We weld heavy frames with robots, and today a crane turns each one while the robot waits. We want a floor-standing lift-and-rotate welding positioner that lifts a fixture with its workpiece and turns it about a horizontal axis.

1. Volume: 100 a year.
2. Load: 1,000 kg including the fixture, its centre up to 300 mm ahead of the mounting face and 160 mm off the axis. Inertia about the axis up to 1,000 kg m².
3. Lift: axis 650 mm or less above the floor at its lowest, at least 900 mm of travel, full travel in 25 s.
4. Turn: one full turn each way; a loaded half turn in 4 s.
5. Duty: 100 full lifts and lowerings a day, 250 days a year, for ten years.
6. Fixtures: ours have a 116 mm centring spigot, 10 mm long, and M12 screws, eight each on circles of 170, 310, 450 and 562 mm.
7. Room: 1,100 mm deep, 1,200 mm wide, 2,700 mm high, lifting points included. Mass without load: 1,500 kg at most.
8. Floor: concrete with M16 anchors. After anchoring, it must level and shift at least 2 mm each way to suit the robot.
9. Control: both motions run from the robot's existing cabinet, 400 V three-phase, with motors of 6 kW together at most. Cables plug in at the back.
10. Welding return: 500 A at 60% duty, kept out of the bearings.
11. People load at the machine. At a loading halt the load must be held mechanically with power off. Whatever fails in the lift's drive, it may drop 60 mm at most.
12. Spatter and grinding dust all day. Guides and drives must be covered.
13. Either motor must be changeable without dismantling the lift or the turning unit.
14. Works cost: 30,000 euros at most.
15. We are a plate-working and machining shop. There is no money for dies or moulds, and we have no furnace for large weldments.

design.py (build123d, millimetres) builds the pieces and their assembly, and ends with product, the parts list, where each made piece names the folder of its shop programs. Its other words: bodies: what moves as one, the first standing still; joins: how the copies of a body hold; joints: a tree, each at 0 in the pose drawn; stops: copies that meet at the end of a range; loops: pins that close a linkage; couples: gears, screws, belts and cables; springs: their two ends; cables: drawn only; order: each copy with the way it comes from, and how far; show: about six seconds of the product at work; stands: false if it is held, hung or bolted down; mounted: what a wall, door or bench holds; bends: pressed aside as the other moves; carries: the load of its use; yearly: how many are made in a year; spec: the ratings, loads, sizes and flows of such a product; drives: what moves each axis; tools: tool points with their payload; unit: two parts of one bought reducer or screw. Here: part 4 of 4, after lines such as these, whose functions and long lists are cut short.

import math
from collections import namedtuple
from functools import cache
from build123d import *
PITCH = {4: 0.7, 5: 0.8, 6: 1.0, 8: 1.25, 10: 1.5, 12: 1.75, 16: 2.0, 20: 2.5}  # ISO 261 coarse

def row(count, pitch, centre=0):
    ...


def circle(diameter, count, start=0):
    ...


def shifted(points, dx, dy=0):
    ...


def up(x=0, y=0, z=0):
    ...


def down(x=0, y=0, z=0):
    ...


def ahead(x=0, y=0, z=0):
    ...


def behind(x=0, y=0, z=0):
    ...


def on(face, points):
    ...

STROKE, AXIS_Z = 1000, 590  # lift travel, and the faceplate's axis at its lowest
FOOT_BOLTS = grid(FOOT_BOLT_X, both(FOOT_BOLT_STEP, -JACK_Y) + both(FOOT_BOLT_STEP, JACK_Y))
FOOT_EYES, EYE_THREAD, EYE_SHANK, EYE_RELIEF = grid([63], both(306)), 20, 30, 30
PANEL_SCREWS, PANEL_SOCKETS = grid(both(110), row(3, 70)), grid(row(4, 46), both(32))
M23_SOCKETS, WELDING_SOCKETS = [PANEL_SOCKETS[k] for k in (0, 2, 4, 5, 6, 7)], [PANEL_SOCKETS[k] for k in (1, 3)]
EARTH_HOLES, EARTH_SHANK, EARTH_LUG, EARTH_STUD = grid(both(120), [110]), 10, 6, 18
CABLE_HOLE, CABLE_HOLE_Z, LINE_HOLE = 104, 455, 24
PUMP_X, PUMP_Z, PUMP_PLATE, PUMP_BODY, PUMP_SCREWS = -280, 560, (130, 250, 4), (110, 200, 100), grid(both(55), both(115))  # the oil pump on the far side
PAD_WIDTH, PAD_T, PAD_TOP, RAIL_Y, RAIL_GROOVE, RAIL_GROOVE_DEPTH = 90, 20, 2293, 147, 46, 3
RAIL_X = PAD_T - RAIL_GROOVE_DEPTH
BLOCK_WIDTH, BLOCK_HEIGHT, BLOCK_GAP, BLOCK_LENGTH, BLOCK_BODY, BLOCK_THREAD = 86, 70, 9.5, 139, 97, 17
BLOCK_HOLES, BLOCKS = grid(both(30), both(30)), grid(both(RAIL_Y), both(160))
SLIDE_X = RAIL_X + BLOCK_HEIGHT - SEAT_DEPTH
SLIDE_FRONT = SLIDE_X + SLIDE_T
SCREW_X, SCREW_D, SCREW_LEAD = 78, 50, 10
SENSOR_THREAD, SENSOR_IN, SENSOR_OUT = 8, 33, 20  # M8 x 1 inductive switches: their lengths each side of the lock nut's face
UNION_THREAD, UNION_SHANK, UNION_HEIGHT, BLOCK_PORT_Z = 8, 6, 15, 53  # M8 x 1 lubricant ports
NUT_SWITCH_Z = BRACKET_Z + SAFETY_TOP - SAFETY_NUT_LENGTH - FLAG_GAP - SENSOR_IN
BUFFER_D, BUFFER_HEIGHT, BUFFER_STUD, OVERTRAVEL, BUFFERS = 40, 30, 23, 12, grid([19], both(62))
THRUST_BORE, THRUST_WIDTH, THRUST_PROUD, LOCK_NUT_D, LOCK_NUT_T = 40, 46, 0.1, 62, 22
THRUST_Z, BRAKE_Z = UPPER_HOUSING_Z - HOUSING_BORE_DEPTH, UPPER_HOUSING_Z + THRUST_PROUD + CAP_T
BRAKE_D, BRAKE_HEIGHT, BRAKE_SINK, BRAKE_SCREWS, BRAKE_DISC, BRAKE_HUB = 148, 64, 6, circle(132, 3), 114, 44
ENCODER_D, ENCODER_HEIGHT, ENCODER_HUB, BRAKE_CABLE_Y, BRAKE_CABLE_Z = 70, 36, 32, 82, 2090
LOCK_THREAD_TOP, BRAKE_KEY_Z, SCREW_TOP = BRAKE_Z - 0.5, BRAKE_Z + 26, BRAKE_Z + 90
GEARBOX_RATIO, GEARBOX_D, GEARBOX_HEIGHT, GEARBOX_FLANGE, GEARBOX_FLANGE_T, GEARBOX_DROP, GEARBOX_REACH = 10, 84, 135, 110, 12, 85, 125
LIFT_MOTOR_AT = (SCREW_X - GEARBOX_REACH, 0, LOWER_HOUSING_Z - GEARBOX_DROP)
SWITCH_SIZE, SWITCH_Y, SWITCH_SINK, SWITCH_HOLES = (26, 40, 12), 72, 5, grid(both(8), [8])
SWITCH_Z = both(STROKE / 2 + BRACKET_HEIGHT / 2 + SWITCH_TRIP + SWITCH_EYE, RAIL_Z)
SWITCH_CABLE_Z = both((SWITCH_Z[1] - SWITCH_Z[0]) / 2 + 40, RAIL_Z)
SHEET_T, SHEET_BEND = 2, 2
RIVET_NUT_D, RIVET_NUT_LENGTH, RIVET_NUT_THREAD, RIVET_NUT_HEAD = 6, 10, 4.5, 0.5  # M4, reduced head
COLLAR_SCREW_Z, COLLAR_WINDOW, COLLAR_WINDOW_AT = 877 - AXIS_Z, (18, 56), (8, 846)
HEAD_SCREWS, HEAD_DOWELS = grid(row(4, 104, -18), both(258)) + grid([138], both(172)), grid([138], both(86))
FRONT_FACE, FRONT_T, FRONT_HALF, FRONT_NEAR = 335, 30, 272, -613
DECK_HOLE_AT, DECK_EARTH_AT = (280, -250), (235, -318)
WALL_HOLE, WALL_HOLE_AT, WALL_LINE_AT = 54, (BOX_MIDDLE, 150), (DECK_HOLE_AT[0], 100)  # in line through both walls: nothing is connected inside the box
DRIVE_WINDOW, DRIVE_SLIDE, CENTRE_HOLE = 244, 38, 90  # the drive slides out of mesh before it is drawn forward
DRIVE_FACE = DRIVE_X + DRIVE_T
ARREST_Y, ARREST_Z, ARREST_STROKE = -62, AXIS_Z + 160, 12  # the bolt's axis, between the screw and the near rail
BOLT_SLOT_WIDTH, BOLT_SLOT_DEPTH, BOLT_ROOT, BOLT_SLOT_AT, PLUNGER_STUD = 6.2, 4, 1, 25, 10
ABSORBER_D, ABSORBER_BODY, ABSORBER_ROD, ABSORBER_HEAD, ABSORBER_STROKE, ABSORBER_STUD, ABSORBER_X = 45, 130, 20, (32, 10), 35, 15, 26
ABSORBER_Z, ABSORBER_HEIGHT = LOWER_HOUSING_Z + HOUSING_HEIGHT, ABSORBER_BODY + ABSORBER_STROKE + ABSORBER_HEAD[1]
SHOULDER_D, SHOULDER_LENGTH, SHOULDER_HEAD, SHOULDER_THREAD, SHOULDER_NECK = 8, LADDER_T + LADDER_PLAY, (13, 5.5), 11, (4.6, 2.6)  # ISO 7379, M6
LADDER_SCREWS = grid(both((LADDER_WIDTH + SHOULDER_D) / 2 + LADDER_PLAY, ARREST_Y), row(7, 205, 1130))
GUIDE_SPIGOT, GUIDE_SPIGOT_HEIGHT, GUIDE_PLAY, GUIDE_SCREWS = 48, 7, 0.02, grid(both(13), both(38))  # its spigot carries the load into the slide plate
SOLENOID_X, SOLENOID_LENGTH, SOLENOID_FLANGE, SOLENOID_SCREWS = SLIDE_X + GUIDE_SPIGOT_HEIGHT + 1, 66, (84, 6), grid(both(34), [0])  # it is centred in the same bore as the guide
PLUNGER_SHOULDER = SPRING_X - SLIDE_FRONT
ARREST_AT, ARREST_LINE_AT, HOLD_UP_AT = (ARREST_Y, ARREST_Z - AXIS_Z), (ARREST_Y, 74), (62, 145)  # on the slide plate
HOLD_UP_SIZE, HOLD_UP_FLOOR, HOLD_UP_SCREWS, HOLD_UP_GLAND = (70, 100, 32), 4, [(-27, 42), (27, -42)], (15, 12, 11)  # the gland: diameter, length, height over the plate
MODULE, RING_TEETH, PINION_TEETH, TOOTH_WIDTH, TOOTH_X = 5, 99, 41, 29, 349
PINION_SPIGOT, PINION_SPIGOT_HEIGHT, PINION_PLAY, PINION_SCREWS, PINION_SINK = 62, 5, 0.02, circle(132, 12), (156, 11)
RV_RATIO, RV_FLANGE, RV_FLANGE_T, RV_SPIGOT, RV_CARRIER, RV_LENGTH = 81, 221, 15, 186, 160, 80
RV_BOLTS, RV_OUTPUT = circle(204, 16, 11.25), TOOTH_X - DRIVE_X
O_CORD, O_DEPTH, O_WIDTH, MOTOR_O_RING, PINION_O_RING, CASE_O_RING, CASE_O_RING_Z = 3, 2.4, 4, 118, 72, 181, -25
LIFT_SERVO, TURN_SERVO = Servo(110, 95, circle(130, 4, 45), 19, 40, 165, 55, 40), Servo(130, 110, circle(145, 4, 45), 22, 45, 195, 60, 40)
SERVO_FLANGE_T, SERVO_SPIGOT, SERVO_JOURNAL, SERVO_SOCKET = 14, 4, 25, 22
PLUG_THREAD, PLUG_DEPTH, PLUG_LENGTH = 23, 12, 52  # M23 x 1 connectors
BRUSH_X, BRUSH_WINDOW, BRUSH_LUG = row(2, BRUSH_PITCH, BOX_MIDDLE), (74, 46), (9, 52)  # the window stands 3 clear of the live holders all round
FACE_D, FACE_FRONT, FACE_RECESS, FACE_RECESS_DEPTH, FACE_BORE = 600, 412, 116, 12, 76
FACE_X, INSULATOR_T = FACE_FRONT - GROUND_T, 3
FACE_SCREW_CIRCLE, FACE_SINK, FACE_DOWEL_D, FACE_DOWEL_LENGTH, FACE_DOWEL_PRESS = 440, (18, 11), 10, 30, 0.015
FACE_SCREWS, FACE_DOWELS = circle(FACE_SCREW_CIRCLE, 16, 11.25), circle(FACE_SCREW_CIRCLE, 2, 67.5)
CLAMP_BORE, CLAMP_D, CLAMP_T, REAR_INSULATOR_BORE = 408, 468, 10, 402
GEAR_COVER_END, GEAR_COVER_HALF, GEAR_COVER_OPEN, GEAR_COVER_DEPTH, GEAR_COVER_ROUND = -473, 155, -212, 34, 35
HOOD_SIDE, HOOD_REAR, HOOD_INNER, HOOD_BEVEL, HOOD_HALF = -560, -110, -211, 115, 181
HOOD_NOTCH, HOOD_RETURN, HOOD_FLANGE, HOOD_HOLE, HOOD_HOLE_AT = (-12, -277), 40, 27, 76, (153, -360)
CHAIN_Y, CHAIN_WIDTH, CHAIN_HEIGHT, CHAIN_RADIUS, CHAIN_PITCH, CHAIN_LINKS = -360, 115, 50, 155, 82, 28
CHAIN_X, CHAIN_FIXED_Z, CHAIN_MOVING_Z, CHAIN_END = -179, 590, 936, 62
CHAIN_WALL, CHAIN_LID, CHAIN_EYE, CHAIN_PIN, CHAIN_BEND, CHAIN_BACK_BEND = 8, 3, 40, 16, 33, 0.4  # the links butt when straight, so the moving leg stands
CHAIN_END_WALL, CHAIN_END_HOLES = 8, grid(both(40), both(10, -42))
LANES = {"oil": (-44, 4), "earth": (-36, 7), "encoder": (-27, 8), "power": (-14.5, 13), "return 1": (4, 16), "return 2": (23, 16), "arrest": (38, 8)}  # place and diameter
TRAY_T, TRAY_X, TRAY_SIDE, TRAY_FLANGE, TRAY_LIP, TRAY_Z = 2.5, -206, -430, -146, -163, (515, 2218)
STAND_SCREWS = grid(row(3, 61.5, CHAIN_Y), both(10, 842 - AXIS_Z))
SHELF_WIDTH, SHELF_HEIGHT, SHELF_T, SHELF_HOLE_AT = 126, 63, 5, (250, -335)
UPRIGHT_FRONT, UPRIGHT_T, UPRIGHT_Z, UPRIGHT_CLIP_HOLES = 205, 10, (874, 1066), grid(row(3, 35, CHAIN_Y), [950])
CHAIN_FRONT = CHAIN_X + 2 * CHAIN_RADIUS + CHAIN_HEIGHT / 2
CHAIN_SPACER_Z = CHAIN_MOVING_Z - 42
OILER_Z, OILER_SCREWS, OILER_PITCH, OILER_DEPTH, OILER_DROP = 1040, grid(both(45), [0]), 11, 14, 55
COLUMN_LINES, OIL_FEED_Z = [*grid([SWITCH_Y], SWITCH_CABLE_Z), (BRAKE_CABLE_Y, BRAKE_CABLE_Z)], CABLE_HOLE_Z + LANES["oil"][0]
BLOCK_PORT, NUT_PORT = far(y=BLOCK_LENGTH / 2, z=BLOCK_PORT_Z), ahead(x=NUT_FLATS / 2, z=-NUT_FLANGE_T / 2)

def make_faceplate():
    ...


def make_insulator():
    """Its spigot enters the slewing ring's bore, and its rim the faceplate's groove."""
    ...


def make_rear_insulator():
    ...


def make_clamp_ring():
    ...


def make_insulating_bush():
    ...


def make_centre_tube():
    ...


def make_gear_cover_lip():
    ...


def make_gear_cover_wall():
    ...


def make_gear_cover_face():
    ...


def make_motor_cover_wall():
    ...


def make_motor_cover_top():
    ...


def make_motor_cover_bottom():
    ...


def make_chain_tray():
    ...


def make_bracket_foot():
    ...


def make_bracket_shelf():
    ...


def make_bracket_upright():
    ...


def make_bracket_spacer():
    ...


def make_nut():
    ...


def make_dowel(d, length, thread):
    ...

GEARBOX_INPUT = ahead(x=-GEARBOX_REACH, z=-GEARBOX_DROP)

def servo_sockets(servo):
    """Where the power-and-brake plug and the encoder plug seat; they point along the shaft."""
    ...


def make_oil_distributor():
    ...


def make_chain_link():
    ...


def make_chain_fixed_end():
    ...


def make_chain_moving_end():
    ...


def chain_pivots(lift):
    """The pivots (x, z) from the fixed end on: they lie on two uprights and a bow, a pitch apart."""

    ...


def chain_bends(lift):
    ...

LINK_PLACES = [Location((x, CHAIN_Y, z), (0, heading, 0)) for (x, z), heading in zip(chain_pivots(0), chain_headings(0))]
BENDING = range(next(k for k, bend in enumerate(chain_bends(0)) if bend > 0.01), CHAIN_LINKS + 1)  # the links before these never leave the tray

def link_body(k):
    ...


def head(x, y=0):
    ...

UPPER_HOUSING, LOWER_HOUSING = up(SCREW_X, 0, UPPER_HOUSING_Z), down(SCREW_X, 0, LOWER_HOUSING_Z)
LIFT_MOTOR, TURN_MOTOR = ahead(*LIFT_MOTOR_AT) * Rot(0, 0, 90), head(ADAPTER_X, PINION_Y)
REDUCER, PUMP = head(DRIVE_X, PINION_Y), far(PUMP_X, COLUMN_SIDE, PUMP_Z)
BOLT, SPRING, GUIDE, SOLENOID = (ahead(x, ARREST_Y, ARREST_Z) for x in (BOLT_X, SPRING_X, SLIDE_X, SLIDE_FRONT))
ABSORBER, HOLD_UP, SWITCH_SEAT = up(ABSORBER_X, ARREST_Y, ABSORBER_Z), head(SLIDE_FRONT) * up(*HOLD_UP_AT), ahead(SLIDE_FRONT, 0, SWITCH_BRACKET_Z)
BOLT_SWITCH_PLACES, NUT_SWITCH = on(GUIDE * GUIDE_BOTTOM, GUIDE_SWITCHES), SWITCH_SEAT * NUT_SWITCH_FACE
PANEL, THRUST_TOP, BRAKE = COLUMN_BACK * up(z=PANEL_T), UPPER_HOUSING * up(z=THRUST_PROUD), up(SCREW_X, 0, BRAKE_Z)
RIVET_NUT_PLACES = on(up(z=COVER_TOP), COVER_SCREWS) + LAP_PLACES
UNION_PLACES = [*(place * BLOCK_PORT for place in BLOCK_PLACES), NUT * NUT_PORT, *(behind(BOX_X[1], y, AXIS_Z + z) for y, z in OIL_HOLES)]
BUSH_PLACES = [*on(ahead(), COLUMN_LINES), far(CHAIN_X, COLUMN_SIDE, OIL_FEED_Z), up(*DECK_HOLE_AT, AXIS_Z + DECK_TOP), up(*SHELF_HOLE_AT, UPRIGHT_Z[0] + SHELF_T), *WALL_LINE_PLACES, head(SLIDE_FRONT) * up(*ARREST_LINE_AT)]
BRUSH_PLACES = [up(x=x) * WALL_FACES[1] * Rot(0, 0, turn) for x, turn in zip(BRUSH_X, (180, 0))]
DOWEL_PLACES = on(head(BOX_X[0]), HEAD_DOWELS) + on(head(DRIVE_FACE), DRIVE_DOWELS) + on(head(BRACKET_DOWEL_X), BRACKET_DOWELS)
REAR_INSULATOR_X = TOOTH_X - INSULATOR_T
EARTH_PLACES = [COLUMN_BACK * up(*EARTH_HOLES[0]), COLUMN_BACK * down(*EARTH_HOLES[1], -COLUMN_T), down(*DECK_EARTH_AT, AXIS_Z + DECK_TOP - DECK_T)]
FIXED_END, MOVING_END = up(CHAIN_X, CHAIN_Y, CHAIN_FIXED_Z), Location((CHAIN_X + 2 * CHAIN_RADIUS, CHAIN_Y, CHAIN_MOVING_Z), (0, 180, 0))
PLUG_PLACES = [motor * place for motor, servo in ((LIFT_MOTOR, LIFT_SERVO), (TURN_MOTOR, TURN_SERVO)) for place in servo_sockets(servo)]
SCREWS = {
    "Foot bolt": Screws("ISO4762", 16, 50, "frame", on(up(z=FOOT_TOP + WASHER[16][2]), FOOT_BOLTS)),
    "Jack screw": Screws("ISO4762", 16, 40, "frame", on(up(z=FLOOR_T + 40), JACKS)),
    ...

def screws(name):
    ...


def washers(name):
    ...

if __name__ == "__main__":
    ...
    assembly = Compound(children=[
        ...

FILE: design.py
        head(DRIVE_FACE) * make_gear_cover_wall(),  # Gear cover wall-1
        head(DRIVE_FACE + GEAR_COVER_DEPTH) * make_gear_cover_face(),  # Gear cover face-1
        head(DRIVE_FACE + GEAR_COVER_DEPTH + SHEET_T) * Rot(0, 0, 180) * make_gear_cover_lip(),  # Gear cover lip-1
        *screws("Gear cover screw"),  # Gear cover screw
        head(FACE_X - INSULATOR_T) * make_insulator(),  # Insulator-1
        head(REAR_INSULATOR_X) * make_rear_insulator(),  # Rear insulator-1
        head(REAR_INSULATOR_X - CLAMP_T) * make_clamp_ring(),  # Clamp ring-1
        head(FACE_X) * make_faceplate(),  # Faceplate-1
        head(FACE_X) * make_centre_tube(),  # Centre tube-1
        *screws("Tube screw"),  # Tube screw
        *[place * make_dowel(FACE_DOWEL_D + FACE_DOWEL_PRESS, FACE_DOWEL_LENGTH, 6) for place in on(head(FACE_FRONT - 6), FACE_DOWELS)],  # Faceplate dowel
        *[place * make_insulating_bush() for place in on(head(REAR_INSULATOR_X), FACE_SCREWS + FACE_DOWELS)],  # Insulating bush
        *screws("Faceplate screw"),  # Faceplate screw
        up(z=AXIS_Z) * make_motor_cover_wall(),  # Motor cover wall-1
        up(z=AXIS_Z) * make_motor_cover_top(),  # Motor cover top-1
        up(z=AXIS_Z) * make_motor_cover_bottom(),  # Motor cover bottom-1
        *screws("Motor cover screw"),  # Motor cover screw
        make_chain_tray(),  # Chain tray-1
        *screws("Tray screw"),  # Tray screw
        ahead(FRONT_FACE) * make_bracket_foot(),  # Bracket foot-1
        up(z=UPRIGHT_Z[0]) * make_bracket_shelf(),  # Bracket shelf-1
        ahead(UPRIGHT_FRONT - UPRIGHT_T) * make_bracket_upright(),  # Bracket upright-1
        behind(CHAIN_FRONT, CHAIN_Y, CHAIN_SPACER_Z) * make_bracket_spacer(),  # Bracket spacer-1
        *washers("Bracket screw"),  # Bracket washer
        *screws("Bracket screw"),  # Bracket screw
        ahead(UPRIGHT_FRONT, CHAIN_Y, OILER_Z) * make_oil_distributor(),  # Oil distributor-1
        *screws("Distributor screw"),  # Distributor screw
        FIXED_END * make_chain_fixed_end(),  # Chain fixed end-1
        *[place * make_chain_link() for place in LINK_PLACES],  # Chain link
        MOVING_END * make_chain_moving_end(),  # Chain moving end-1
        *screws("Fixed end screw"),  # Fixed end screw
        *[place * make_nut() for place in on(behind(TRAY_X - TRAY_T, CHAIN_Y, CHAIN_FIXED_Z), CHAIN_END_HOLES)],  # Fixed end nut
        *screws("Moving end screw"),  # Moving end screw
    ])


# ---------------------------------------------------------------- the product

BLUE, GREY, BLACK, DARK, BRIGHT = "#1257d0 paint", "#d4d0d2 paint", "black paint", "blackened steel", "steel"
S235, S355, SHEET, C45 = "mild steel S235", "structural steel S355", "steel DC01", "steel C45"
X, Y, Z, BACK, NEAR, BELOW = [1, 0, 0], [0, 1, 0], [0, 0, 1], [-1, 0, 0], [0, -1, 0], [0, 0, -1]


def made(material, finish, *names):
    return {name: {"folder": name.lower().replace(" ", "_"), "material": material, "finish": finish} for name in names}


def bought(name, grams, finish=BRIGHT, material="steel", **more):
    return {"bought": name, "grams": grams, "finish": finish, "material": material, **more}


def thread(d, place, depth, male=False, pitch=None):
    """A thread that runs down from a place."""
    return {"male": male, "d": d, "pitch": pitch or PITCH[d], "from": list(place.position), "to": list((place * up(z=-depth)).position)}


def threads(d, face, points, depth):
    return [thread(d, place, depth) for place in on(face, points)]


def port(place):
    return thread(UNION_THREAD, place, UNION_SHANK + 2, pitch=1)


def copies(name, *numbers):
    return [f"{name}-{k}" for k in numbers or range(1, len(SCREWS[name].places) + 1)]


def several(name, count):
    return copies(name, *range(1, count + 1))


def first(*names):
    return [f"{name}-1" for name in names]


def servo_parts(motor):
    return first(*(f"{motor} {part}" for part in ("stator", "rotor", "brake", "encoder")))


def servo_pieces(motor, servo, name, grams):
    tapped_shaft = [thread(6, up(z=servo.shaft_length), 16)]
    power, feedback = ([thread(PLUG_THREAD, place * up(z=PLUG_DEPTH), PLUG_DEPTH, True, 1)] for place in servo_sockets(servo))
    return {
        f"{motor} stator": bought(name, grams[0], BLACK, threads=power),
        f"{motor} rotor": bought(name, grams[1], threads=tapped_shaft),
        f"{motor} brake": bought(name, grams[2], BLACK),
        f"{motor} encoder": bought(name, grams[3], BLACK, "aluminium", threads=feedback),
    }


BALL_SCREW = "ball screw and nut 50 x 10, with wipers and a safety nut with switching flag, 66 kN"
SCREW_BRAKE = "spring-applied brake 46 Nm, 24 V 40 W, bore 25, 148 x 64, with hollow-shaft safety encoder"
LIFT_GEARBOX = "right-angle hollow-shaft servo gearbox 10:1, 140 Nm"
RV_REDUCER = "cycloidal reducer RV-125N 81:1, 1225 Nm, main bearings 3430 Nm and 19.8 kN, with input gear"
SLEWING_RING = "crossed-roller slewing ring 310 x 505, sealed, outer teeth module 5 x 99"
THRUST_BEARING, STEADY_BEARING = "double-row axial angular-contact ball bearing ZKLN 4090-2RS, 72 kN, 149 kN static", "ball bearing 6308-2RS"
SOLENOID_UNIT = "tubular pull solenoid 24 V with flange and floating coupling, 48 x 66, 12 mm, pulls 50 N at 120 W, holds 100 N at 8 W"
ABSORBER_UNIT = "preloaded viscoelastic buffer 45 x 175, stud M10, stroke 35, 20 to 50 kN, 1.2 kJ"
SENSOR = "inductive sensor M8 x 1, flush, 24 V PNP changeover, senses at 2 mm, with lock nut"
BRUSH_UNIT = "welding earth brush 32 x 25 in an insulated sprung holder, 400 A"
CHAIN_UNIT = "closed self-supporting cable chain 115 x 50, radius 155"

PIECES = {
    **made(S235, BLUE, "Floor plate", "Foot plate", "Near column half", "Far column half", "Diaphragm", "Top plate", "Gusset", "Rear rib", "Rail pad", "Socket panel", "Motor hatch"),
    **made(S235, BLUE, "Housing base", "Cover ledge", "Back plate", "Front plate", "Deck", "Far wall", "Near wall", "Bracket foot"),
    **made(S355, BLUE, "Slide plate", "Return plate", "Cheek", "Cross plate", "Drive plate"),
    **made(SHEET, BLUE, "Lower housing", "Chain tray"),
    **made(SHEET, GREY, "Slide cover", "Cover cap", "Collar", "Ring guard", "Guard lug", "Gear cover wall", "Gear cover face", "Gear cover lip", "Motor cover wall", "Motor cover top", "Motor cover bottom"),
    **made(S235, BLACK, "Bracket shelf", "Bracket upright", "Bracket spacer"),
    **made("wear steel 450 HB", BRIGHT, "Arrest ladder"),
    **made(C45, DARK, "Adjusting block", "Bearing housing", "Nut bracket", "Arrest guide", "Nut switch bracket"),
    **made(S355, DARK, "Bearing cap", "Nut shim", "Clamp ring", "Centre tube"),  # the tube's seat and the brushes' track stay bare
    **made(C45, GREY, "Faceplate"),  # threads, recess and the tube's seat stay bare, to pass the welding current
    **made("alloy steel 42CrMo4", DARK, "Arrest bolt", "Pinion"),
    **made("spring steel", BRIGHT, "Arrest spring"),
    **made("aluminium 6061-T6", "aluminium", "Motor adapter"),
    **made("phenolic laminate", "#5a3a22 plastic", "Insulator", "Rear insulator", "Insulating bush"),
    **{name: {"bought": f"{kind.standard} M{kind.d}x{kind.length}", "finish": BRIGHT if name == "Block screw" else DARK} for name, kind in SCREWS.items()},
    **{name: {"bought": f"ISO7089 M{d}", "finish": "zinc steel"} for name, d in (("Head washer", 12), ("Bracket washer", 6))},
    "Foot washer": bought("heavy washer DIN 6340, 17 x 35 x 5", 28, "zinc steel"),
    **{name: {"bought": f"ORING {size}x{O_CORD}", "material": "rubber NBR"} for name, size in (("Case O-ring", CASE_O_RING), ("Motor O-ring", MOTOR_O_RING), ("Pinion O-ring", PINION_O_RING))},
    "Fixed end nut": {"bought": "ISO7040 M6"},
    "Ladder screw": bought("shoulder screw 8 x 12, M6, ISO 7379, 12.9", 12, DARK, threads=[thread(6, up(z=-SHOULDER_NECK[1]), SHOULDER_THREAD - SHOULDER_NECK[1], True)]),
    "Rivet nut": bought("blind rivet nut M4, reduced head, sheet 0.5-3, steel", 1.1, "zinc steel", threads=[thread(4, up(z=RIVET_NUT_THREAD - RIVET_NUT_LENGTH), RIVET_NUT_THREAD)]),
    "Earth stud": bought("earth stud M8 with nut, toothed washer and cable lug", 25, "brass", "brass", threads=[thread(8, up(), EARTH_SHANK, True)]),
    "Lubricant union": bought("compression union M8 x 1 for 4 mm lubricant tube", 9, "brass", "brass", threads=[thread(UNION_THREAD, up(), UNION_SHANK, True, 1)]),
    "Lubricant nozzle": bought("lubricant nozzle M8 x 1, 12 long", 6, "brass", "brass", threads=[thread(UNION_THREAD, up(), UNION_SHANK, True, 1)]),
    "Bonded seal": bought("bonded seal M6, 6.7 x 11 x 1, nitrile, 400 bar", 0.4, "zinc steel"),
    "Eye bolt": bought("forged eyebolt M20, 1,200 kg", 520, "stainless steel", threads=[thread(EYE_THREAD, up(), EYE_SHANK, True)]),
    "Dowel": bought("pull dowel ISO 8735 12 x 32", 26),
    "Faceplate dowel": bought("pull dowel ISO 8735 10 x 30", 16),
    "Screw key": bought("parallel key DIN 6885 A 8 x 7 x 40", 17),
    "Motor key": bought("parallel key DIN 6885 A 6 x 6 x 32", 9),
    "Circlip": bought("external circlip DIN 471 40 x 1.75", 6, DARK, "spring steel", flexible=True),
    "Lock nut": bought("precision lock nut M40 x 1.5 with locking pins", 280, DARK, threads=[thread(THRUST_BORE, up(z=LOCK_NUT_T), LOCK_NUT_T, pitch=1.5)]),
    "Grease plug": bought("taper screw plug DIN 906 M10 x 1", 4, threads=[thread(10, up(), 8, True, 1)]),
    "Grease nipple": bought("grease nipple DIN 71412 A M6 x 1", 3, "zinc steel", threads=[thread(6, up(), 5.5, True)]),
    "Access plug": bought("flush sealing plug for a 14 hole", 1, "#1257d0 plastic", "TPE"),
    "Shaft seal": bought("shaft seal DIN 3760 40 x 62 x 7", 20, "black rubber", "rubber NBR"),
    "Buffer": bought("rubber buffer 40 x 30, stud M8 x 23", 70, "black rubber", "rubber CR", threads=[thread(8, up(), BUFFER_STUD, True)]),
    "Arrest buffer case": bought(ABSORBER_UNIT, 1050, DARK, threads=[thread(10, up(), ABSORBER_STUD, True)]),
    "Arrest buffer elastomer": bought(ABSORBER_UNIT, 75, "#d8d8d0 plastic", "silicone"),
    "Arrest buffer plunger": bought(ABSORBER_UNIT, 250),
    "Column grommet": bought("rubber grommet for a 104 hole in 10 plate", 30, "black rubber", "rubber NBR"),
    "Cover grommet": bought("slit rubber grommet for a 76 hole in 2 sheet", 10, "black rubber", "rubber NBR"),
    "Collar grommet": bought("oval rubber grommet for an 18 x 56 hole in 2 sheet", 5, "black rubber", "rubber NBR"),
    "Line bush": bought("push-in rubber bush for a 24 hole", 3, "black rubber", "rubber NBR"),
    "Cable bush": bought("push-in rubber bush for a 54 hole", 7, "black rubber", "rubber NBR"),
    "Panel socket": bought("keyed panel socket M23, M25 x 1.5 shank, with a power insert 630 V 30 A or a signal insert", 70, "nickel", "brass", threads=[thread(25, up(), 14, True, 1.5)]),
    "Welding socket": bought("insulated bayonet welding socket 70-95, 500 A, M32 x 1.5 shank", 190, "black plastic", "PA6-GF30", threads=[thread(32, up(), 9, True, 1.5)]),
    "Motor plug": bought("keyed cable plug M23 with cable grip, with a power insert 630 V 30 A or a signal insert", 110, "nickel", "brass", threads=[thread(PLUG_THREAD, up(z=PLUG_DEPTH), PLUG_DEPTH, pitch=1)]),
    "Limit switch": bought("inductive limit switch 24 V PNP, normally closed, senses at 4 mm, 40 x 26 x 12", 45, "black plastic", "PBT-GF30"),
    **{name: bought(SENSOR, 25, "nickel", "brass", threads=[thread(SENSOR_THREAD, up(), SENSOR_IN, True, 1)]) for name in ("Bolt switch", "Nut switch")},
    "Hold-up module": bought("solenoid driver 24 V 5 A with economiser, capacitor off-delay 0.5 s at 8 W, feed-good contact and sensor terminals", 260, "black plastic", "PA6-GF30"),
    "Oil distributor": bought("single-line lubricant distributor with 7 metering valves", 420, "#8a8a8c paint", "zinc"),
    "Oil pump": bought("single-line lubricant pump 24 V 30 W, 30 bar, 1 litre, with relief valve, level and pressure switch", 2600, "black plastic", "PA6"),
    "Rail": bought("profile rail 45, 1515 long", 15800),
    "Rail block": bought("preloaded rail block 45 with wipers, 77 kN", 2700, threads=[*threads(10, up(z=BLOCK_HEIGHT), BLOCK_HOLES, BLOCK_THREAD), port(BLOCK_PORT)]),
    "Ball screw": bought(BALL_SCREW, 24500, threads=[thread(THRUST_BORE, up(z=LOCK_THREAD_TOP), LOCK_NUT_T + 4, True, 1.5)]),
    "Ball nut": bought(BALL_SCREW, 2200, threads=[port(NUT_PORT)]),
    "Safety nut": bought(BALL_SCREW, 760),
    "Screw brake case": bought(SCREW_BRAKE, 4900, BLACK),
    "Screw brake rotor": bought(SCREW_BRAKE, 600),
    "Thrust inner ring": bought(THRUST_BEARING, 420),
    "Thrust outer ring": bought(THRUST_BEARING, 530),
    "Steady inner ring": bought(STEADY_BEARING, 300),
    "Steady outer ring": bought(STEADY_BEARING, 330),
    "Gearbox case": bought(LIFT_GEARBOX, 4000, BLACK, threads=threads(8, GEARBOX_INPUT * down(), LIFT_SERVO.bolts, SERVO_FLANGE_T)),
    "Gearbox output": bought(LIFT_GEARBOX, 1500),
    "Gearbox input": bought(LIFT_GEARBOX, 400),
    **servo_pieces("Lift motor", LIFT_SERVO, "AC servo motor 110, 400 V 1.5 kW, 5 Nm, 3000 rpm, thermal protector, 24 V brake 8 Nm, absolute encoder", (4900, 2300, 1300, 300)),
    **servo_pieces("Turn motor", TURN_SERVO, "AC servo motor 130, 400 V 3.1 kW, 12 Nm, 2500 rpm, thermal protector, 24 V brake 20 Nm, absolute encoder", (8200, 3900, 2000, 400)),
    "Reducer case": bought(RV_REDUCER, 4900, DARK),
    "Reducer carrier": bought(RV_REDUCER, 8600, threads=threads(10, up(z=RV_OUTPUT), PINION_SCREWS, 19)),
    "Reducer input gear": bought(RV_REDUCER, 400),
    "Slewing inner ring": bought(SLEWING_RING, 18000),
    "Slewing outer ring": bought(SLEWING_RING, 17000),
    "Brush holder": bought(BRUSH_UNIT, 380, "brass", "brass"),
    "Earth brush": bought(BRUSH_UNIT, 130, "copper", "copper graphite"),
    "Solenoid coil": bought(SOLENOID_UNIT, 850, "zinc steel"),
    "Solenoid plunger": bought(SOLENOID_UNIT, 190, threads=[thread(8, up(z=PLUNGER_SHOULDER), PLUNGER_STUD, True)]),
    "Chain link": bought(f"{CHAIN_UNIT}, link", 170, "black plastic", "PA6-GF30"),
    "Chain fixed end": bought(f"{CHAIN_UNIT}, fixed end bracket with cable clamp", 160, "black plastic", "PA6-GF30"),
    "Chain moving end": bought(f"{CHAIN_UNIT}, locking end bracket with cable clamp", 160, "black plastic", "PA6-GF30"),
}

LINKS = several("Chain link", CHAIN_LINKS)
CHAIN = ["Chain fixed end-1", *LINKS, "Chain moving end-1"]
SADDLE = ["Slide plate-1", *several("Return plate", 2), *several("Cheek", 2)]
HEAD = [*first("Back plate", "Front plate", "Far wall", "Near wall"), *several("Deck", 2)]
BRACKET = first("Bracket foot", "Bracket shelf", "Bracket upright", "Bracket spacer")
HOOD = first("Motor cover wall", "Motor cover top", "Motor cover bottom")
INSULATING_BUSHES, ACCESS_PLUGS = several("Insulating bush", len(FACE_SCREWS + FACE_DOWELS)), several("Access plug", len(HEAD_SCREWS))
LINE_BUSHES, ABSORBER_PARTS = several("Line bush", len(BUSH_PLACES)), first("Arrest buffer case", "Arrest buffer plunger", "Arrest buffer elastomer")
BODIES = {
    "frame": first("Floor plate"),
    "carriage": [
        *SADDLE, *HEAD, *BRACKET, *HOOD, *several("Rail block", 4), *several("Head washer", len(HEAD_SCREWS)), *several("Bracket washer", len(STAND_SCREWS)), *several("Dowel", len(DOWEL_PLACES)),
        *first("Ball nut", "Nut bracket", "Arrest guide", "Arrest spring", "Solenoid coil", "Cross plate", "Collar", "Slewing inner ring", "Drive plate", "Reducer case", "Case O-ring", "Motor adapter"),
        *first("Shaft seal", "Motor O-ring", "Turn motor stator", "Turn motor brake", "Turn motor encoder", "Ring guard", "Gear cover wall", "Gear cover face", "Gear cover lip", "Oil distributor", "Chain moving end"),
        *several("Lubricant union", len(UNION_PLACES)), *first("Lubricant nozzle", "Cover grommet", "Collar grommet"), *several("Cable bush", 2), *LINE_BUSHES[4:], "Earth stud-3",
        *first("Safety nut", "Nut switch bracket", "Nut switch", "Hold-up module", "Grease nipple"), *several("Bolt switch", 2), *several("Nut shim", 2), *ACCESS_PLUGS,
        *several("Brush holder", 2), *several("Earth brush", 2), *several("Grease plug", 2), *several("Guard lug", 3), *copies("Motor plug", 3, 4),
    ],
    "table": [*first("Slewing outer ring", "Insulator", "Rear insulator", "Clamp ring", "Faceplate", "Centre tube"), *several("Faceplate dowel", 2), *INSULATING_BUSHES],
    "pinion": first("Pinion", "Reducer carrier", "Pinion O-ring"),
    "turn rotor": [*first("Turn motor rotor", "Reducer input gear", "Bonded seal"), "Motor key-2"],
    "ball screw": [*first("Ball screw", "Thrust inner ring", "Steady inner ring", "Lock nut", "Circlip", "Gearbox output", "Screw brake rotor"), *several("Screw key", 2)],
    "lift rotor": first("Lift motor rotor", "Gearbox input", "Motor key"),
    "arrest bolt": first("Arrest bolt", "Solenoid plunger"),
    "ladder": first("Arrest ladder", "Arrest buffer plunger"),
}
for name, kind in SCREWS.items():
    BODIES[kind.body] += copies(name)
for k, link in enumerate(LINKS):
    BODIES.setdefault(link_body(k), []).append(link)


def joined(how, piece, others):
    return [[piece, other, how] for other in others]


def paired(how, these, those):
    return [[this, that, how] for this, that in zip(these, those)]


# Plates are joined by MAG fillet welds, the column's halves by two butt welds, and the covers by TIG stitches.
JOINS = [
    *joined("weld", "Near column half-1", ["Far column half-1", "Foot plate-1", "Top plate-1", "Rail pad-1", "Rear rib-1", *copies("Gusset", 1, 2)]),
    *joined("weld", "Far column half-1", ["Foot plate-1", "Top plate-1", "Rail pad-1", "Rear rib-2", *copies("Gusset", 3, 4), *several("Diaphragm", 4)]),
    *joined("weld", "Foot plate-1", [*several("Gusset", 4), *several("Rear rib", 2), "Rail pad-1"]),
    *joined("weld", "Front plate-1", HEAD[2:]),
    *joined("weld", "Back plate-1", HEAD[2:]),
    *joined("weld", "Lower housing-1", ["Housing base-1", *several("Cover ledge", 2)]),
    *joined("weld", "Ring guard-1", several("Guard lug", 3)),
    *joined("weld", "Gear cover face-1", first("Gear cover wall", "Gear cover lip")),
    *joined("weld", HOOD[0], HOOD[1:]),
    *paired("weld", BRACKET, BRACKET[1:]),
    *joined("press", "Cross plate-1", copies("Dowel", 1, 2)),
    *joined("press", "Front plate-1", [*copies("Dowel", 3, 4, 5, 6), *ACCESS_PLUGS]),
    *joined("press", "Nut bracket-1", copies("Dowel", 7, 8)),
    *joined("rests", "Arrest ladder-1", first("Arrest buffer plunger")),
    *joined("press", "Faceplate-1", several("Faceplate dowel", 2)),
    *joined("glue", "Rear insulator-1", first("Clamp ring", "Slewing outer ring")),  # epoxy keeps the clamp ring in its place while the faceplate is off
    *joined("crimp", "Slide cover-1", several("Rivet nut", len(RIVET_NUT_PLACES))),
    *paired("press", [*4 * ["Far column half-1"], "Deck-2", *first("Bracket shelf", "Near wall", "Far wall", "Slide plate")], LINE_BUSHES),
    *paired("press", first("Near wall", "Far wall"), several("Cable bush", 2)),
    *joined("press", "Motor adapter-1", first("Shaft seal")),
    *joined("press", "Ball screw-1", first("Steady inner ring")),
    *[[CHAIN[k], CHAIN[k + 1], "linked"] for k in range(CHAIN_LINKS + 1) if k not in BENDING],  # pivots like the rest, but they never leave the tray
]


def hinge(name, parent, moves, at, axis, **more):
    return {"name": name, "type": "hinge", "on": parent, "moves": moves, "at": list(at), "axis": axis, **more}


def pivot(k):
    x, z = chain_pivots(0)[k]
    return [x, CHAIN_Y, z]


def chain_pose(lift):
    return {f"chain pivot {k}": chain_bends(lift)[k] - chain_bends(0)[k] for k in BENDING[:-1] if k not in (BENDING[0], BENDING[7])}


JOINTS = [
    # The lift runs with the arrest drawn back; without that it can still rise, as the bolt's ramp clicks over the ladder
    {"name": "lift", "type": "slide", "on": "frame", "moves": "carriage", "at": [SCREW_X, 0, AXIS_Z], "axis": Z, "range": [0, STROKE], "after": {"arrest": ARREST_STROKE}},
    hinge("rotate", "carriage", "table", (FACE_X, 0, AXIS_Z), X, range=[-360, 360]),
    # A spring shoots the bolt and the solenoid draws it back; like a brake it is switched, and is no axis of the controller.
    {"name": "arrest", "type": "slide", "on": "carriage", "moves": "arrest bolt", "at": list(BOLT.position), "axis": X, "range": [0, ARREST_STROKE]},
    # The ladder gives way only when the bolt strikes a rung; the buffer's preload holds it up, and lifts it again.
    {
        "name": "ladder", "type": "slide", "on": "frame", "moves": "ladder", "at": [ABSORBER_X, ARREST_Y, ABSORBER_Z + ABSORBER_BODY], "axis": BELOW, "range": [0, ABSORBER_STROKE],
        "after": {"arrest": ARREST_STROKE}, "holds_by": first("Arrest buffer elastomer", "Arrest buffer plunger"),
    },
    hinge("ball screw", "frame", "ball screw", UPPER_HOUSING.position, Z),
    hinge("lift rotor", "frame", "lift rotor", LIFT_MOTOR_AT, X),
    hinge("pinion", "carriage", "pinion", REDUCER.position, X),
    hinge("turn rotor", "carriage", "turn rotor", TURN_MOTOR.position, X),
    *[hinge(f"chain pivot {k}", link_body(k - 1), link_body(k), pivot(k), Y, limp=True, range=[-chain_bends(0)[k] - CHAIN_BACK_BEND / 2, CHAIN_BEND - 1 - chain_bends(0)[k]]) for k in BENDING[:-1]],
]


# ---------------------------------------------------------------- cables and oil lines


def laid(body, d, *corners):
    """A cable's points along straight runs, with bends of a little over three diameters' radius."""
    points = [Vector(corner) for corner in corners]
    ways = [(b - a).normalized() for a, b in zip(points, points[1:])]
    through = [(points[0], ways[0])]
    for corner, before, after in zip(points[1:], ways, ways[1:]):
        reach = 3.2 * d * math.tan(math.radians(before.get_angle(after) / 2))
        through += [(corner - before * reach, before), (corner + after * reach, after)]
    return [[body, list(point), list(way)] for point, way in [*through, (points[-1], ways[-1])]]


def cable(d, through, finish="black rubber"):
    return {"d": d, "finish": finish, "through": through}


def from_socket(k, shift=0):
    """From the back of a panel socket into the column."""
    x, y, z = (PANEL * Location(PANEL_SOCKETS[k]) * up(z=-14)).position
    return [(x, y + shift, z), (x + 70, y + shift, z)]


def into_plug(k, run):
    return [tuple((PLUG_PLACES[k] * up(z=PLUG_LENGTH + length)).position) for length in (run, 0)]


def fixed_cable(d, *corners):
    return cable(d, laid("frame", d, *corners))

def through_chain(name, feed, *corners):
    """From its feed through the chain, in a lane of its own, and on along the carriage."""
    lane, d = LANES[name]
    middles = [place * up(y=lane, z=CHAIN_PITCH / 2) for place in LINK_PLACES]
    links = [[link_body(k), list(middle.position), list(middle.z_axis.direction)] for k, middle in enumerate(middles)]
    return cable(d, feed + links + laid("carriage", d, drop(name, CHAIN_MOVING_Z - 30), *corners))


def rise(name, z):
    return (CHAIN_X, CHAIN_Y + LANES[name][0], z)


def drop(name, z):
    return (CHAIN_X + 2 * CHAIN_RADIUS, CHAIN_Y + LANES[name][0], z)


def chain_cable(name, socket, *corners):
    """From a panel socket through the column's grommet into the chain."""
    z = CABLE_HOLE_Z + LANES[name][0]
    return through_chain(name, laid("frame", THICKEST, *socket, (CHAIN_X, socket[-1][1], z), rise(name, z), rise(name, CHAIN_FIXED_Z - 36)), *corners)


def earth_bond():
    """From the stud in the column to the stud on the head."""
    start, lug = tuple((EARTH_PLACES[1] * up(z=EARTH_STUD)).position), tuple((EARTH_PLACES[2] * up(y=8, z=EARTH_LUG)).position)
    (lane, d), x = LANES["earth"], CHAIN_X - 16
    feed = laid("frame", d, start, (x, *start[1:]), (x, CHAIN_Y + lane, start[2]), rise("earth", 525), rise("earth", CHAIN_FIXED_Z - 36))
    return through_chain("earth", feed, drop("earth", lug[2]), (lug[0], CHAIN_Y + lane, lug[2]), lug)


def welding_return(name, socket, holder):
    """Through the motor cover's hole and both walls of the head, and down to a brush's terminal."""
    x, y, z = (BRUSH_PLACES[holder] * up(BRUSH_LUG[0], 0, BRUSH_LUG[1])).position
    lane, inward = CHAIN_Y + LANES[name][0], HOOD_HOLE_AT[0] - 10
    return chain_cable(name, from_socket(socket), drop(name, 868), (inward, lane, 820), (inward, lane, WALL_Z), (x, lane, WALL_Z), (x, y, WALL_Z), (x, y, z + 7))


def oil_feed():
    """From under the pump, across the column and through the chain to the distributor's inlet."""
    (x, y), foot = PUMP_OUTLET, PUMP_Z - PUMP_BODY[1] / 2
    feed = laid("frame", THICKEST, (x, y, OIL_FEED_Z), (CHAIN_X, y, OIL_FEED_Z), rise("oil", OIL_FEED_Z), rise("oil", CHAIN_FIXED_Z - 36))
    feed[:1] = laid("frame", 4, (x, y, foot), (x, y, OIL_FEED_Z), (x + 20, y, OIL_FEED_Z))
    inlet = (UPRIGHT_FRONT + OILER_DEPTH / 2, CHAIN_Y - 60, OILER_Z - 12)
    beside = (inlet[0], inlet[1] - 14)
    return {**through_chain("oil", feed, drop("oil", 850), (*beside, 850), (*beside, inlet[2]), inlet), "finish": "black plastic"}


def on_hold_up(y, z, over=HOLD_UP_GLAND[2]):
    return tuple((HOLD_UP * up(y, z, over)).position)


def switch_lead(switch, z, terminal):
    """Down from a switch on the carriage, ahead of the slide plate and up into the hold-up module."""
    (x, y, top), end = (switch * up(z=SENSOR_OUT)).position, on_hold_up(terminal, -HOLD_UP_SIZE[1] / 2, LEAD_OVER)
    through_plate = [(end[0], y, z)] if x < SLIDE_X else []
    return cable(3, laid("carriage", 3, (x, y, top), (x, y, z), *through_plate, (*end[:2], z), end))


def oil_line(valve, union, *corners):
    """From a metering valve down through the hole in the bracket's shelf, and at last straight into a union."""
    start = (UPRIGHT_FRONT + OILER_DEPTH / 2 + 3, row(7, OILER_PITCH, CHAIN_Y)[valve], OILER_Z - OILER_DROP)
    x, y = sorted(shifted([*circle(13, 6, 19), (0, 0)], *SHELF_HOLE_AT), key=lambda point: point[1])[valve]
    return cable(4, laid("carriage", 4, start, (*start[:2], start[2] - 20), (x, y, UPRIGHT_Z[0] + 30), (x, y, corners[0][2]), *corners, off_union(union, 0)), "black plastic")


def head_line(valve, union, x):
    """Down through the deck and across the head, to a union on its open far side."""
    z = AXIS_Z + WALL_LINE_AT[1]
    return oil_line(valve, union, (x, DECK_HOLE_AT[1], 842), (x, DECK_HOLE_AT[1], z), (x, 135, z), off_union(union, 14))


def off_union(k, run):
    return tuple((UNION_PLACES[k] * up(z=UNION_HEIGHT + run)).position)


def through_labyrinth(z):
    """Through the collar's window and round the slide cover's rear edge."""
    return [(COLLAR_WINDOW_AT[0], -290, z), (COLLAR_WINDOW_AT[0], -210, z)]


def slide_line(valve, union, z, *corners):
    return oil_line(valve, union, (210, -290, z), *through_labyrinth(z), *corners)


HOOD_TOP, WALL_Z, UNION_X, THICKEST = AXIS_Z + HOOD_HALF, AXIS_Z + WALL_HOLE_AT[1], RAIL_X + BLOCK_PORT_Z, LANES["return 1"][1]
PUMP_OUTLET, PUMP_TERMINAL, PUMP_LEAD_X = (PUMP_X + 10, 265), (PUMP_X - 20, 225), CHAIN_X - 5.5
ARREST_LEAD_Z, ARREST_LINE_Z, LEAD_OVER = 826, AXIS_Z + ARREST_LINE_AT[1], 17
GLAND = on_hold_up(0, HOLD_UP_SIZE[1] / 2 + HOLD_UP_GLAND[1])
CABLES = [
    fixed_cable(11, *from_socket(4), (-85, -77, 338), *into_plug(0, 43)),
    fixed_cable(8, *from_socket(6), (-185, -77, 300), *into_plug(1, 36)),
    fixed_cable(4, *from_socket(0), (-90, SWITCH_Y, SWITCH_CABLE_Z[0]), (6, SWITCH_Y, SWITCH_CABLE_Z[0]), (6, SWITCH_Y, SWITCH_Z[0] - SWITCH_SIZE[1] / 2)),
    fixed_cable(4, *from_socket(0, -6), (-140, 40, 420), (-140, 40, SWITCH_CABLE_Z[1]), (-60, SWITCH_Y, SWITCH_CABLE_Z[1]), (6, SWITCH_Y, SWITCH_CABLE_Z[1]), (6, SWITCH_Y, SWITCH_Z[1] + SWITCH_SIZE[1] / 2)),
    fixed_cable(9, *from_socket(2, -4), (-150, 10, 360), (-150, 10, BRAKE_CABLE_Z), (-60, BRAKE_CABLE_Y, BRAKE_CABLE_Z), (SCREW_X, BRAKE_CABLE_Y, BRAKE_CABLE_Z), (SCREW_X, BRAKE_CABLE_Y, BRAKE_Z + BRAKE_HEIGHT)),
    fixed_cable(5, *from_socket(2, 6), (PUMP_LEAD_X, 40, 338), (PUMP_LEAD_X, 150, 338), *[(PUMP_LEAD_X, y, OIL_FEED_Z) for y in (150, PUMP_TERMINAL[1])], (*PUMP_TERMINAL, OIL_FEED_Z), (*PUMP_TERMINAL, PUMP_Z - PUMP_BODY[1] / 2)),
    earth_bond(),
    chain_cable("encoder", from_socket(7), drop("encoder", 850), (138, -380, HOOD_TOP + 20), (138, -380, 735), *into_plug(3, 32)),
    chain_cable("power", from_socket(5), drop("power", 855), (170, -378, HOOD_TOP + 15), *into_plug(2, 44.5)),
    welding_return("return 1", 3, 1),
    welding_return("return 2", 1, 0),
    chain_cable(
        "arrest", [*from_socket(0, 6), (-250, 110, 370)], drop("arrest", ARREST_LEAD_Z), (COLLAR_WINDOW_AT[0], *drop("arrest", ARREST_LEAD_Z)[1:]), through_labyrinth(ARREST_LEAD_Z)[1],
        (GLAND[0], -210, ARREST_LEAD_Z), (*GLAND[:2], ARREST_LEAD_Z), GLAND,
    ),
    cable(5, laid("carriage", 5, *[(SLIDE_FRONT + LEAD_OVER, y, ARREST_Z) for y in (ARREST_Y + GUIDE_SPIGOT / 2, HOLD_UP_AT[0] - HOLD_UP_SIZE[0] / 2)])),
    switch_lead(BOLT_SWITCH_PLACES[0], ARREST_LINE_Z - 3, -8),
    switch_lead(BOLT_SWITCH_PLACES[1], ARREST_LINE_Z + 3, -20),
    switch_lead(NUT_SWITCH, NUT_SWITCH_Z - 35, 4),
    oil_feed(),
    slide_line(6, 1, 864, (UNION_X, -210, 864), (UNION_X, -RAIL_Y, 864)),
    slide_line(5, 3, 857, (150, -210, 857), (150, RAIL_Y, 857), (UNION_X, RAIL_Y, 857)),
    slide_line(4, 2, 850, (145, -210, 850), (145, RAIL_Y, 850), (145, *off_union(2, 18)[1:]), off_union(2, 18)),
    slide_line(3, 4, 843, (150, -210, 843), (150, 0, 843), (150, *off_union(4, 0)[1:])),
    slide_line(2, 0, 836, (145, -210, 836), (145, -RAIL_Y, 836), (145, *off_union(0, 18)[1:]), off_union(0, 18)),
    head_line(0, 5, DECK_HOLE_AT[0] - 4),
    head_line(1, 6, DECK_HOLE_AT[0] + 3),
]


# ---------------------------------------------------------------- order of assembly


def put(what, way=None, travel=150, **more):
    return {"put": what, **({"from": way, "travel": travel} if way else {}), **more}


def drive_in(name, way, *numbers):
    return put(copies(name, *numbers), way, SCREWS[name].length + 30)


def group(name, steps, way, travel):
    """Built aside, then put in as one."""
    return [{"group": name, "steps": steps}, put([f"@{name}"], way, travel)]


def pocket_way(side):
    """Into the head's open pockets: in from the side, then back along the axis."""
    return [[45, 0, 0], [150 * k for k in side]]


ORDER = [
    put(first("Floor plate")),
    *group("column", [
        put(first("Foot plate")), put(first("Far column half"), Z), put(several("Diaphragm", 4), NEAR, 400), put(first("Near column half"), NEAR, 400), put(first("Top plate"), Z),
        put(copies("Gusset", 1, 2), NEAR, 250), put(copies("Gusset", 3, 4), Y, 250), put(several("Rear rib", 2), BACK),
        put(first("Rail pad"), X), put(several("Eye bolt", 4), Z),
    ], Z, 200),
    put(several("Adjusting block", 8), Z), drive_in("Block screw", Z),
    drive_in("Push screw", NEAR, 1, 3), drive_in("Push screw", Y, 2, 4), drive_in("Push screw", BACK, 5, 6), drive_in("Push screw", X, 7, 8),
    drive_in("Jack screw", Z), put(several("Foot washer", len(FOOT_BOLTS)), Z, 60), drive_in("Foot bolt", Z),
    put(several("Rail", 2), X), drive_in("Rail screw", X),
    put(copies("Rail block", 1, 3), path=[[0, 0, 1500], [150, 0, 0]]), put(copies("Rail block", 2, 4), path=[[0, 0, 1200], [150, 0, 0]]),
    put(copies("Lubricant union", 1, 3), path=[[0, 0, -20], [150, 0, 0]]), put(copies("Lubricant union", 2, 4), path=[[0, 0, 20], [150, 0, 0]]),
    put(LINE_BUSHES[:3], X), put(several("Limit switch", 2), X), drive_in("Switch screw", X),
    put(first("Arrest ladder"), X), put(several("Ladder screw", len(LADDER_SCREWS)), X, 60),
    *group("lift drive", [
        put(first("Ball screw", "Ball nut", "Safety nut")), put(first("Nut bracket"), Z, 1450), drive_in("Nut screw", BELOW), put(["Lubricant union-5"], X),
        *group("upper bearing", [put(["Bearing housing-1"]), put(copies("Buffer", 1, 2), BELOW)], Z, 150),
        put(first("Thrust inner ring", "Thrust outer ring"), Z), put(first("Lock nut"), Z), put(first("Bearing cap"), Z), drive_in("Bearing cap screw", Z),
        put(["Screw key-2"], X), put(first("Screw brake case", "Screw brake rotor"), Z), drive_in("Brake screw", Z),
        *group("lower bearing", [put(["Bearing housing-2"]), put(copies("Buffer", 3, 4), Z), put(ABSORBER_PARTS, Z)], BELOW, 350),
        put(first("Steady inner ring", "Steady outer ring"), BELOW), put(first("Circlip"), BELOW), put(first("Screw key"), X),
        put(first("Gearbox case", "Gearbox output", "Gearbox input"), BELOW), drive_in("Gearbox screw", BELOW),
    ], X, 450),
    drive_in("Housing bolt", X), put(several("Nut shim", 2), X),
    *group("saddle", [
        put(first("Slide plate")), put(first("Arrest guide"), BACK, 60), drive_in("Guide screw", X), put(first("Arrest bolt"), X), drive_in("Guide pin", Y), put(first("Arrest spring"), X),
        put(first("Solenoid coil", "Solenoid plunger"), X), drive_in("Solenoid screw", X), put(several("Bolt switch", 2), BELOW, 60), put(first("Grease nipple"), Z, 60),
        put(["Hold-up module-1", LINE_BUSHES[8]], X), drive_in("Hold-up screw", X),
        put(several("Return plate", 2), BACK), put(several("Cheek", 2), BACK, 250), drive_in("Return screw", X),
    ], X, 250),
    drive_in("Slide screw", X), drive_in("Nut bracket screw", X), put(copies("Dowel", 7, 8), X),
    *group("nut switch", [put(first("Nut switch bracket")), put(first("Nut switch"), BELOW, 60)], X, 150), drive_in("Switch bracket screw", X),
    put(LINE_BUSHES[3:4], Y), put(first("Oil pump"), Y), drive_in("Pump screw", Y),
    {"group": "lower housing", "steps": [put(first("Housing base")), put(first("Lower housing"), Z), put(several("Cover ledge", 2), Z)]}, put(["@lower housing"], path=[[0, 0, 15], [250, 0, 0]]),
    drive_in("Base screw", Z), put(first("Cross plate"), X), drive_in("Cross plate screw", X), put(copies("Dowel", 1, 2), X),
    *group("collar", [put(first("Collar")), put(first("Collar grommet"), NEAR)], X, 250), drive_in("Collar screw", X),
    *group("head", [
        put(first("Back plate")), put(first("Far wall", "Near wall"), X), put(["Deck-1"], X, 200), put(["Deck-2"], X, 200), put(first("Front plate"), X),
        put(copies("Lubricant union", 6, 7), BACK), put(first("Lubricant nozzle"), X), put(LINE_BUSHES[4:5], Z), put(["Earth stud-3"], path=[[0, 0, -30], [0, -400, 0]]),
        put(["Cable bush-1", LINE_BUSHES[6]], NEAR, 450), put(["Cable bush-2", LINE_BUSHES[7]], Y, 250),
    ], X, 200),
    *[put(copies(name, *numbers), path=pocket_way(side)) for name in ("Head washer", "Head screw") for numbers, side in (((1, 3, 5, 7), BELOW), ((2, 4, 6, 8), Z), ((9, 10), Y))],
    put(ACCESS_PLUGS, X),
    *group("slewing ring", [
        put(first("Slewing inner ring", "Slewing outer ring")), put(first("Rear insulator"), BACK), put(first("Clamp ring"), BACK), put(INSULATING_BUSHES, X), put(first("Insulator"), X),
    ], X, 150),
    drive_in("Ring bolt", X),
    {"group": "rotary drive", "steps": [
        put(first("Drive plate")),
        *group("reducer", [put(first("Reducer case", "Reducer carrier")), put(first("Case O-ring"), BACK)], BACK, 150),
        *group("adapter", [put(first("Motor adapter")), put(first("Shaft seal"), BACK), put(first("Motor O-ring"), BACK), put(["Grease plug-1"], BELOW), put(["Grease plug-2"], Z)], BACK, 150),
        drive_in("Reducer bolt", BACK), put(first("Pinion O-ring"), X), put(first("Pinion"), X), drive_in("Pinion screw", X),
    ]},
    put(["@rotary drive"], path=[[0, -DRIVE_SLIDE, 0], [250, 0, 0]]), drive_in("Drive plate screw", X), put(copies("Dowel", 3, 4, 5, 6), X),
    *group("guard", [put(first("Ring guard")), put(several("Guard lug", 3), BACK)], X, 150), drive_in("Guard screw", X),
    *group("faceplate", [put(first("Faceplate")), put(first("Centre tube"), BACK, 200), drive_in("Tube screw", BACK), put(several("Faceplate dowel", 2), X)], X, 250),
    drive_in("Faceplate screw", X), *[put([f"Brush holder-{k}", f"Earth brush-{k}"], Y, 300) for k in (1, 2)], drive_in("Brush screw", Y),
    put(first("Column grommet"), NEAR), put(first("Chain tray"), NEAR), drive_in("Tray screw", NEAR),
    *group("bracket", [put(BRACKET[:1]), *[put([piece], BACK) for piece in BRACKET[1:]], put(["Oil distributor-1", LINE_BUSHES[5]], Z), drive_in("Distributor screw", X)], Z, 250),
    put(several("Bracket washer", len(STAND_SCREWS)), X), drive_in("Bracket screw", X),
    put(CHAIN[:1], path=[[80, 0, 0], [0, -400, 0]]), put(copies("Fixed end screw"), path=[[70, 0, 0], [0, -400, 0]]), put(several("Fixed end nut", len(CHAIN_END_HOLES)), BACK),
    *[put([link], in_place="opened") for link in CHAIN[1:]],  # each link's cheeks spring open over the pins of the last
    put(copies("Moving end screw"), path=[[-70, 0, 0], [0, -400, 0]]),
    # Both motors and the large covers come last, so that each can be changed with the rest in place.
    *group("lift motor", [put(servo_parts("Lift motor")), put(["Motor key-1"], Z), put(copies("Motor plug", 1, 2), path=[[14, 0, 0], [0, -60, 0]])], BACK, 450),
    drive_in("Lift motor screw", BACK),
    {"group": "turn motor", "steps": [
        put(servo_parts("Turn motor")), put(["Motor key-2"], Y), put(first("Reducer input gear"), X), put(first("Bonded seal"), X), drive_in("Draw bolt", X),
        put(copies("Motor plug", 3, 4), path=[[14, 0, 0], [0, 0, 60]]),
    ]},
    put(["@turn motor"], path=[[-84, 0, 0], [0, -400, 0]]),
    *[put(copies("Turn motor screw", *numbers), path=[[-32, 0, 0], [0, 0, away], [0, -400, 0]]) for numbers, away in (((1, 2), -40), ((3, 4), 40))],
    put(["Earth stud-1"], BACK), put(["Earth stud-2"], path=[[30, 0, 0], [0, EARTH_HOLES[1][0], -EARTH_HOLES[1][1]], [-200, 0, 0]]),
    *group("panel", [put(first("Socket panel")), put([*several("Panel socket", len(M23_SOCKETS)), *several("Welding socket", 2)], BACK)], BACK, 150), drive_in("Panel screw", BACK),
    put(first("Motor hatch"), BACK), drive_in("Hatch screw", BACK),
    *group("motor cover", [put(HOOD[:1]), put(HOOD[1:2], Z), put(HOOD[2:], BELOW), put(first("Cover grommet"), Z)], NEAR, 400), drive_in("Motor cover screw", BACK),
    *group("gear cover", [put(first("Gear cover wall")), put(first("Gear cover face"), X), put(first("Gear cover lip"), X)], NEAR, 450), drive_in("Gear cover screw", X),
    {"group": "slide cover", "steps": [put(first("Slide cover")), put(several("Rivet nut", 7), Z), put(copies("Rivet nut", 8, 9), NEAR), put(copies("Rivet nut", 10, 11), Y)]},
    put(["@slide cover"], path=[[0, 0, 650], [300, 0, 0]]), drive_in("Lap screw", NEAR, 1, 2), drive_in("Lap screw", Y, 3, 4),
    put(first("Cover cap"), X, 200), drive_in("Cap flange screw", X), drive_in("Cap screw", Z),
]


def lift_through(heights):
    return [{"move": {"lift": height, **chain_pose(height)}, "seconds": 0.1, "steady": True} for height in heights]


product = {
    "name": "Lift-and-rotate welding positioner, 1,000 kg",
    "yearly": 100,
    "pieces": PIECES,
    "bodies": BODIES,
    "joins": JOINS,
    "joints": JOINTS,
    "stops": [
        *[{"joint": "arrest", "at": end, "between": first("Arrest bolt", stop)} for end, stop in ((0, "Arrest guide"), (ARREST_STROKE, "Solenoid coil"))],
        *[{"joint": "ladder", "at": end, "between": first("Arrest buffer case", "Arrest buffer plunger")} for end in (0, ABSORBER_STROKE)],
    ],
    "bends": [first("Arrest buffer elastomer", "Arrest buffer plunger")],
    "loops": [{"between": [link_body(BENDING[-1] - 1), "carriage"], "at": pivot(BENDING[-1]), "axis": Y}],
    "couples": [
        {"follows": "ball screw", "drive": "lift", "ratio": -360 / SCREW_LEAD, "between": first("Ball screw", "Ball nut"), "unit": True},
        {"follows": "lift rotor", "drive": "ball screw", "ratio": GEARBOX_RATIO, "between": first("Gearbox input", "Gearbox output"), "unit": True},
        {"follows": "pinion", "drive": "rotate", "ratio": -RING_TEETH / PINION_TEETH, "between": first("Pinion", "Slewing outer ring")},
        {"follows": "turn rotor", "drive": "pinion", "ratio": RV_RATIO, "between": first("Reducer input gear", "Reducer carrier"), "unit": True},
    ],
    "springs": [{"copy": "Arrest spring-1", "from": ["arrest bolt", list(SPRING.position)], "to": ["carriage", [SOLENOID_X, ARREST_Y, ARREST_Z]]}],
    "drives": [
        # 5 Nm x 10 x 0.92 on a 10 mm lead at 0.9; weight and payload ask 14.4 kN. The amplifier holds the peak under the gearbox's 140 Nm, and downward to 5 kN.
        {"joint": "lift", "by": first("Lift motor stator", "Lift motor rotor"), "rated": 26000, "peak": 60000, "speed": 50, "brake": True},
        # 12 Nm x 81 x 0.8 x 99 / 41 x 0.97; the payload asks 1,570 Nm, and 1,200 kg m2 reach full speed in 0.75 s at 3,900.
        {"joint": "rotate", "by": first("Turn motor stator", "Turn motor rotor"), "rated": 1800, "peak": 4400, "speed": 76, "brake": True},
    ],
    "tools": [{"on": "Faceplate-1", "at": [FACE_FRONT, 0, AXIS_Z], "payload_kg": 1000}],  # the load's centre may lie 300 ahead of this point and 160 off the axis
    # Both amplifiers, the encoders' batteries and the two-channel stop circuit are in the robot's cabinet; the cables end at the eight panel sockets.
    # The stop circuit takes the torque off both amplifiers and drops all three brakes. It also opens when the lift's two encoders differ by 0.5 mm of travel:
    # if a key or the gearbox fails, the screw's own brake (46 Nm against 21) stops the carriage within 30 mm.
    # If the ball nut fails, the carriage sinks 1 mm on to the safety nut: the nut switch loses its flag and opens the stop circuit, which stays open until the nut is changed.
    # The bolt is shot half a second after each halt. To go down, the lift first rises 1 mm, and waits for the switch that reports the bolt back.
    # Halts for loading lie on the ladder's pitch, and the cell's gate is freed only when the other switch reports the bolt home, 0.5 over a rung.
    # From any other halt the load can drop 25 at most. The buffer then stops it in 23 more, at 40 kN, of which each cheek takes 18; a cheek slips at 29.
    # If the solenoid's feed fails, the stop circuit opens, and the hold-up module keeps the bolt back until the brakes have acted.
    # If the coil itself fails in a descent, the buffer takes the drive's 60 J at 26 kN.
    #   400 V, 3 phases, from the cabinet's 16 A circuit breaker and main contactor:
    #     lift amplifier, 4 A rated, 12 A peak    -> lift motor, 11 mm cable, 4 x 1.5 mm2 with earth and a brake pair
    #     rotary amplifier, 8 A rated, 24 A peak  -> turn motor, 13 mm cable, 4 x 2.5 mm2 with earth and a brake pair, through the chain
    #   24 V, 20 A, from the cabinet's supply, each branch with its own fuse, 6 A for brakes, solenoid and pump, and 1 A for the switches' feeds:
    #     each amplifier's brake output, 0.9 A    -> its motor's brake, by the pair in the motor's cable
    #     safety controller's output, 1.7 A       -> screw brake, 9 mm cable, 2 x 1 mm2 and the screened pairs of its encoder
    #     safety controller's output, 5 A, then 0.3 -> hold-up module, 8 mm cable, 2 x 1 and 6 x 0.25 mm2, through the chain -> arrest solenoid, 5 mm lead
    #     safety controller's four inputs         <- feed-good contact, both bolt switches and nut switch, 3 mm leads to the hold-up module, and on by the same cable, which also feeds them
    #     lift amplifier's two limit inputs       <- lower and upper limit switch, 4 mm cables, 3 x 0.25 mm2
    #     robot controller's timed output, 1.3 A  -> oil pump, 5 mm cable, 4 x 0.5 mm2, which brings back its level and pressure switches
    #   5 V, 0.2 A, from each amplifier's feedback port -> its encoder, 8 mm screened cable with a battery pair
    #   Protective earth: the site's lead -> stud on the column's back; stud inside -> 7 mm cable of 16 mm2, through the chain -> stud on the head
    #   Welding return, 500 A at 60% duty, insulated from the frame: faceplate -> centre tube -> two brushes -> two 16 mm cables of 70 mm2, through the chain -> two welding sockets
    "cables": CABLES,
    "order": ORDER,
    "show": [
        {"move": {"arrest": ARREST_STROKE}, "seconds": 0.2},
        *lift_through(range(50, STROKE + 1, 50)),
        {"move": {"arrest": 0}, "seconds": 0.2},
        {"move": {"rotate": 360}, "seconds": 2},
        {"move": {"arrest": ARREST_STROKE}, "seconds": 0.2},
        *lift_through(range(STROKE - 50, -1, -50)),
        {"move": {"arrest": 0}, "seconds": 0.2},
    ],
    "stands": False,
    "mounted": first("Floor plate"),
    "carries": [{"on": first("Faceplate"), "newtons": 9810}],
    "spec": {
        "grams": 1200000,
        "volts": 400,
        "watts": 4600,
        "loads": [{"on": "Faceplate-1", "newtons": 9810, "way": BELOW, "at": [FACE_FRONT + 300, 0, AXIS_Z]}, {"joint": "rotate", "newton_metres": 1600}],
    },
}
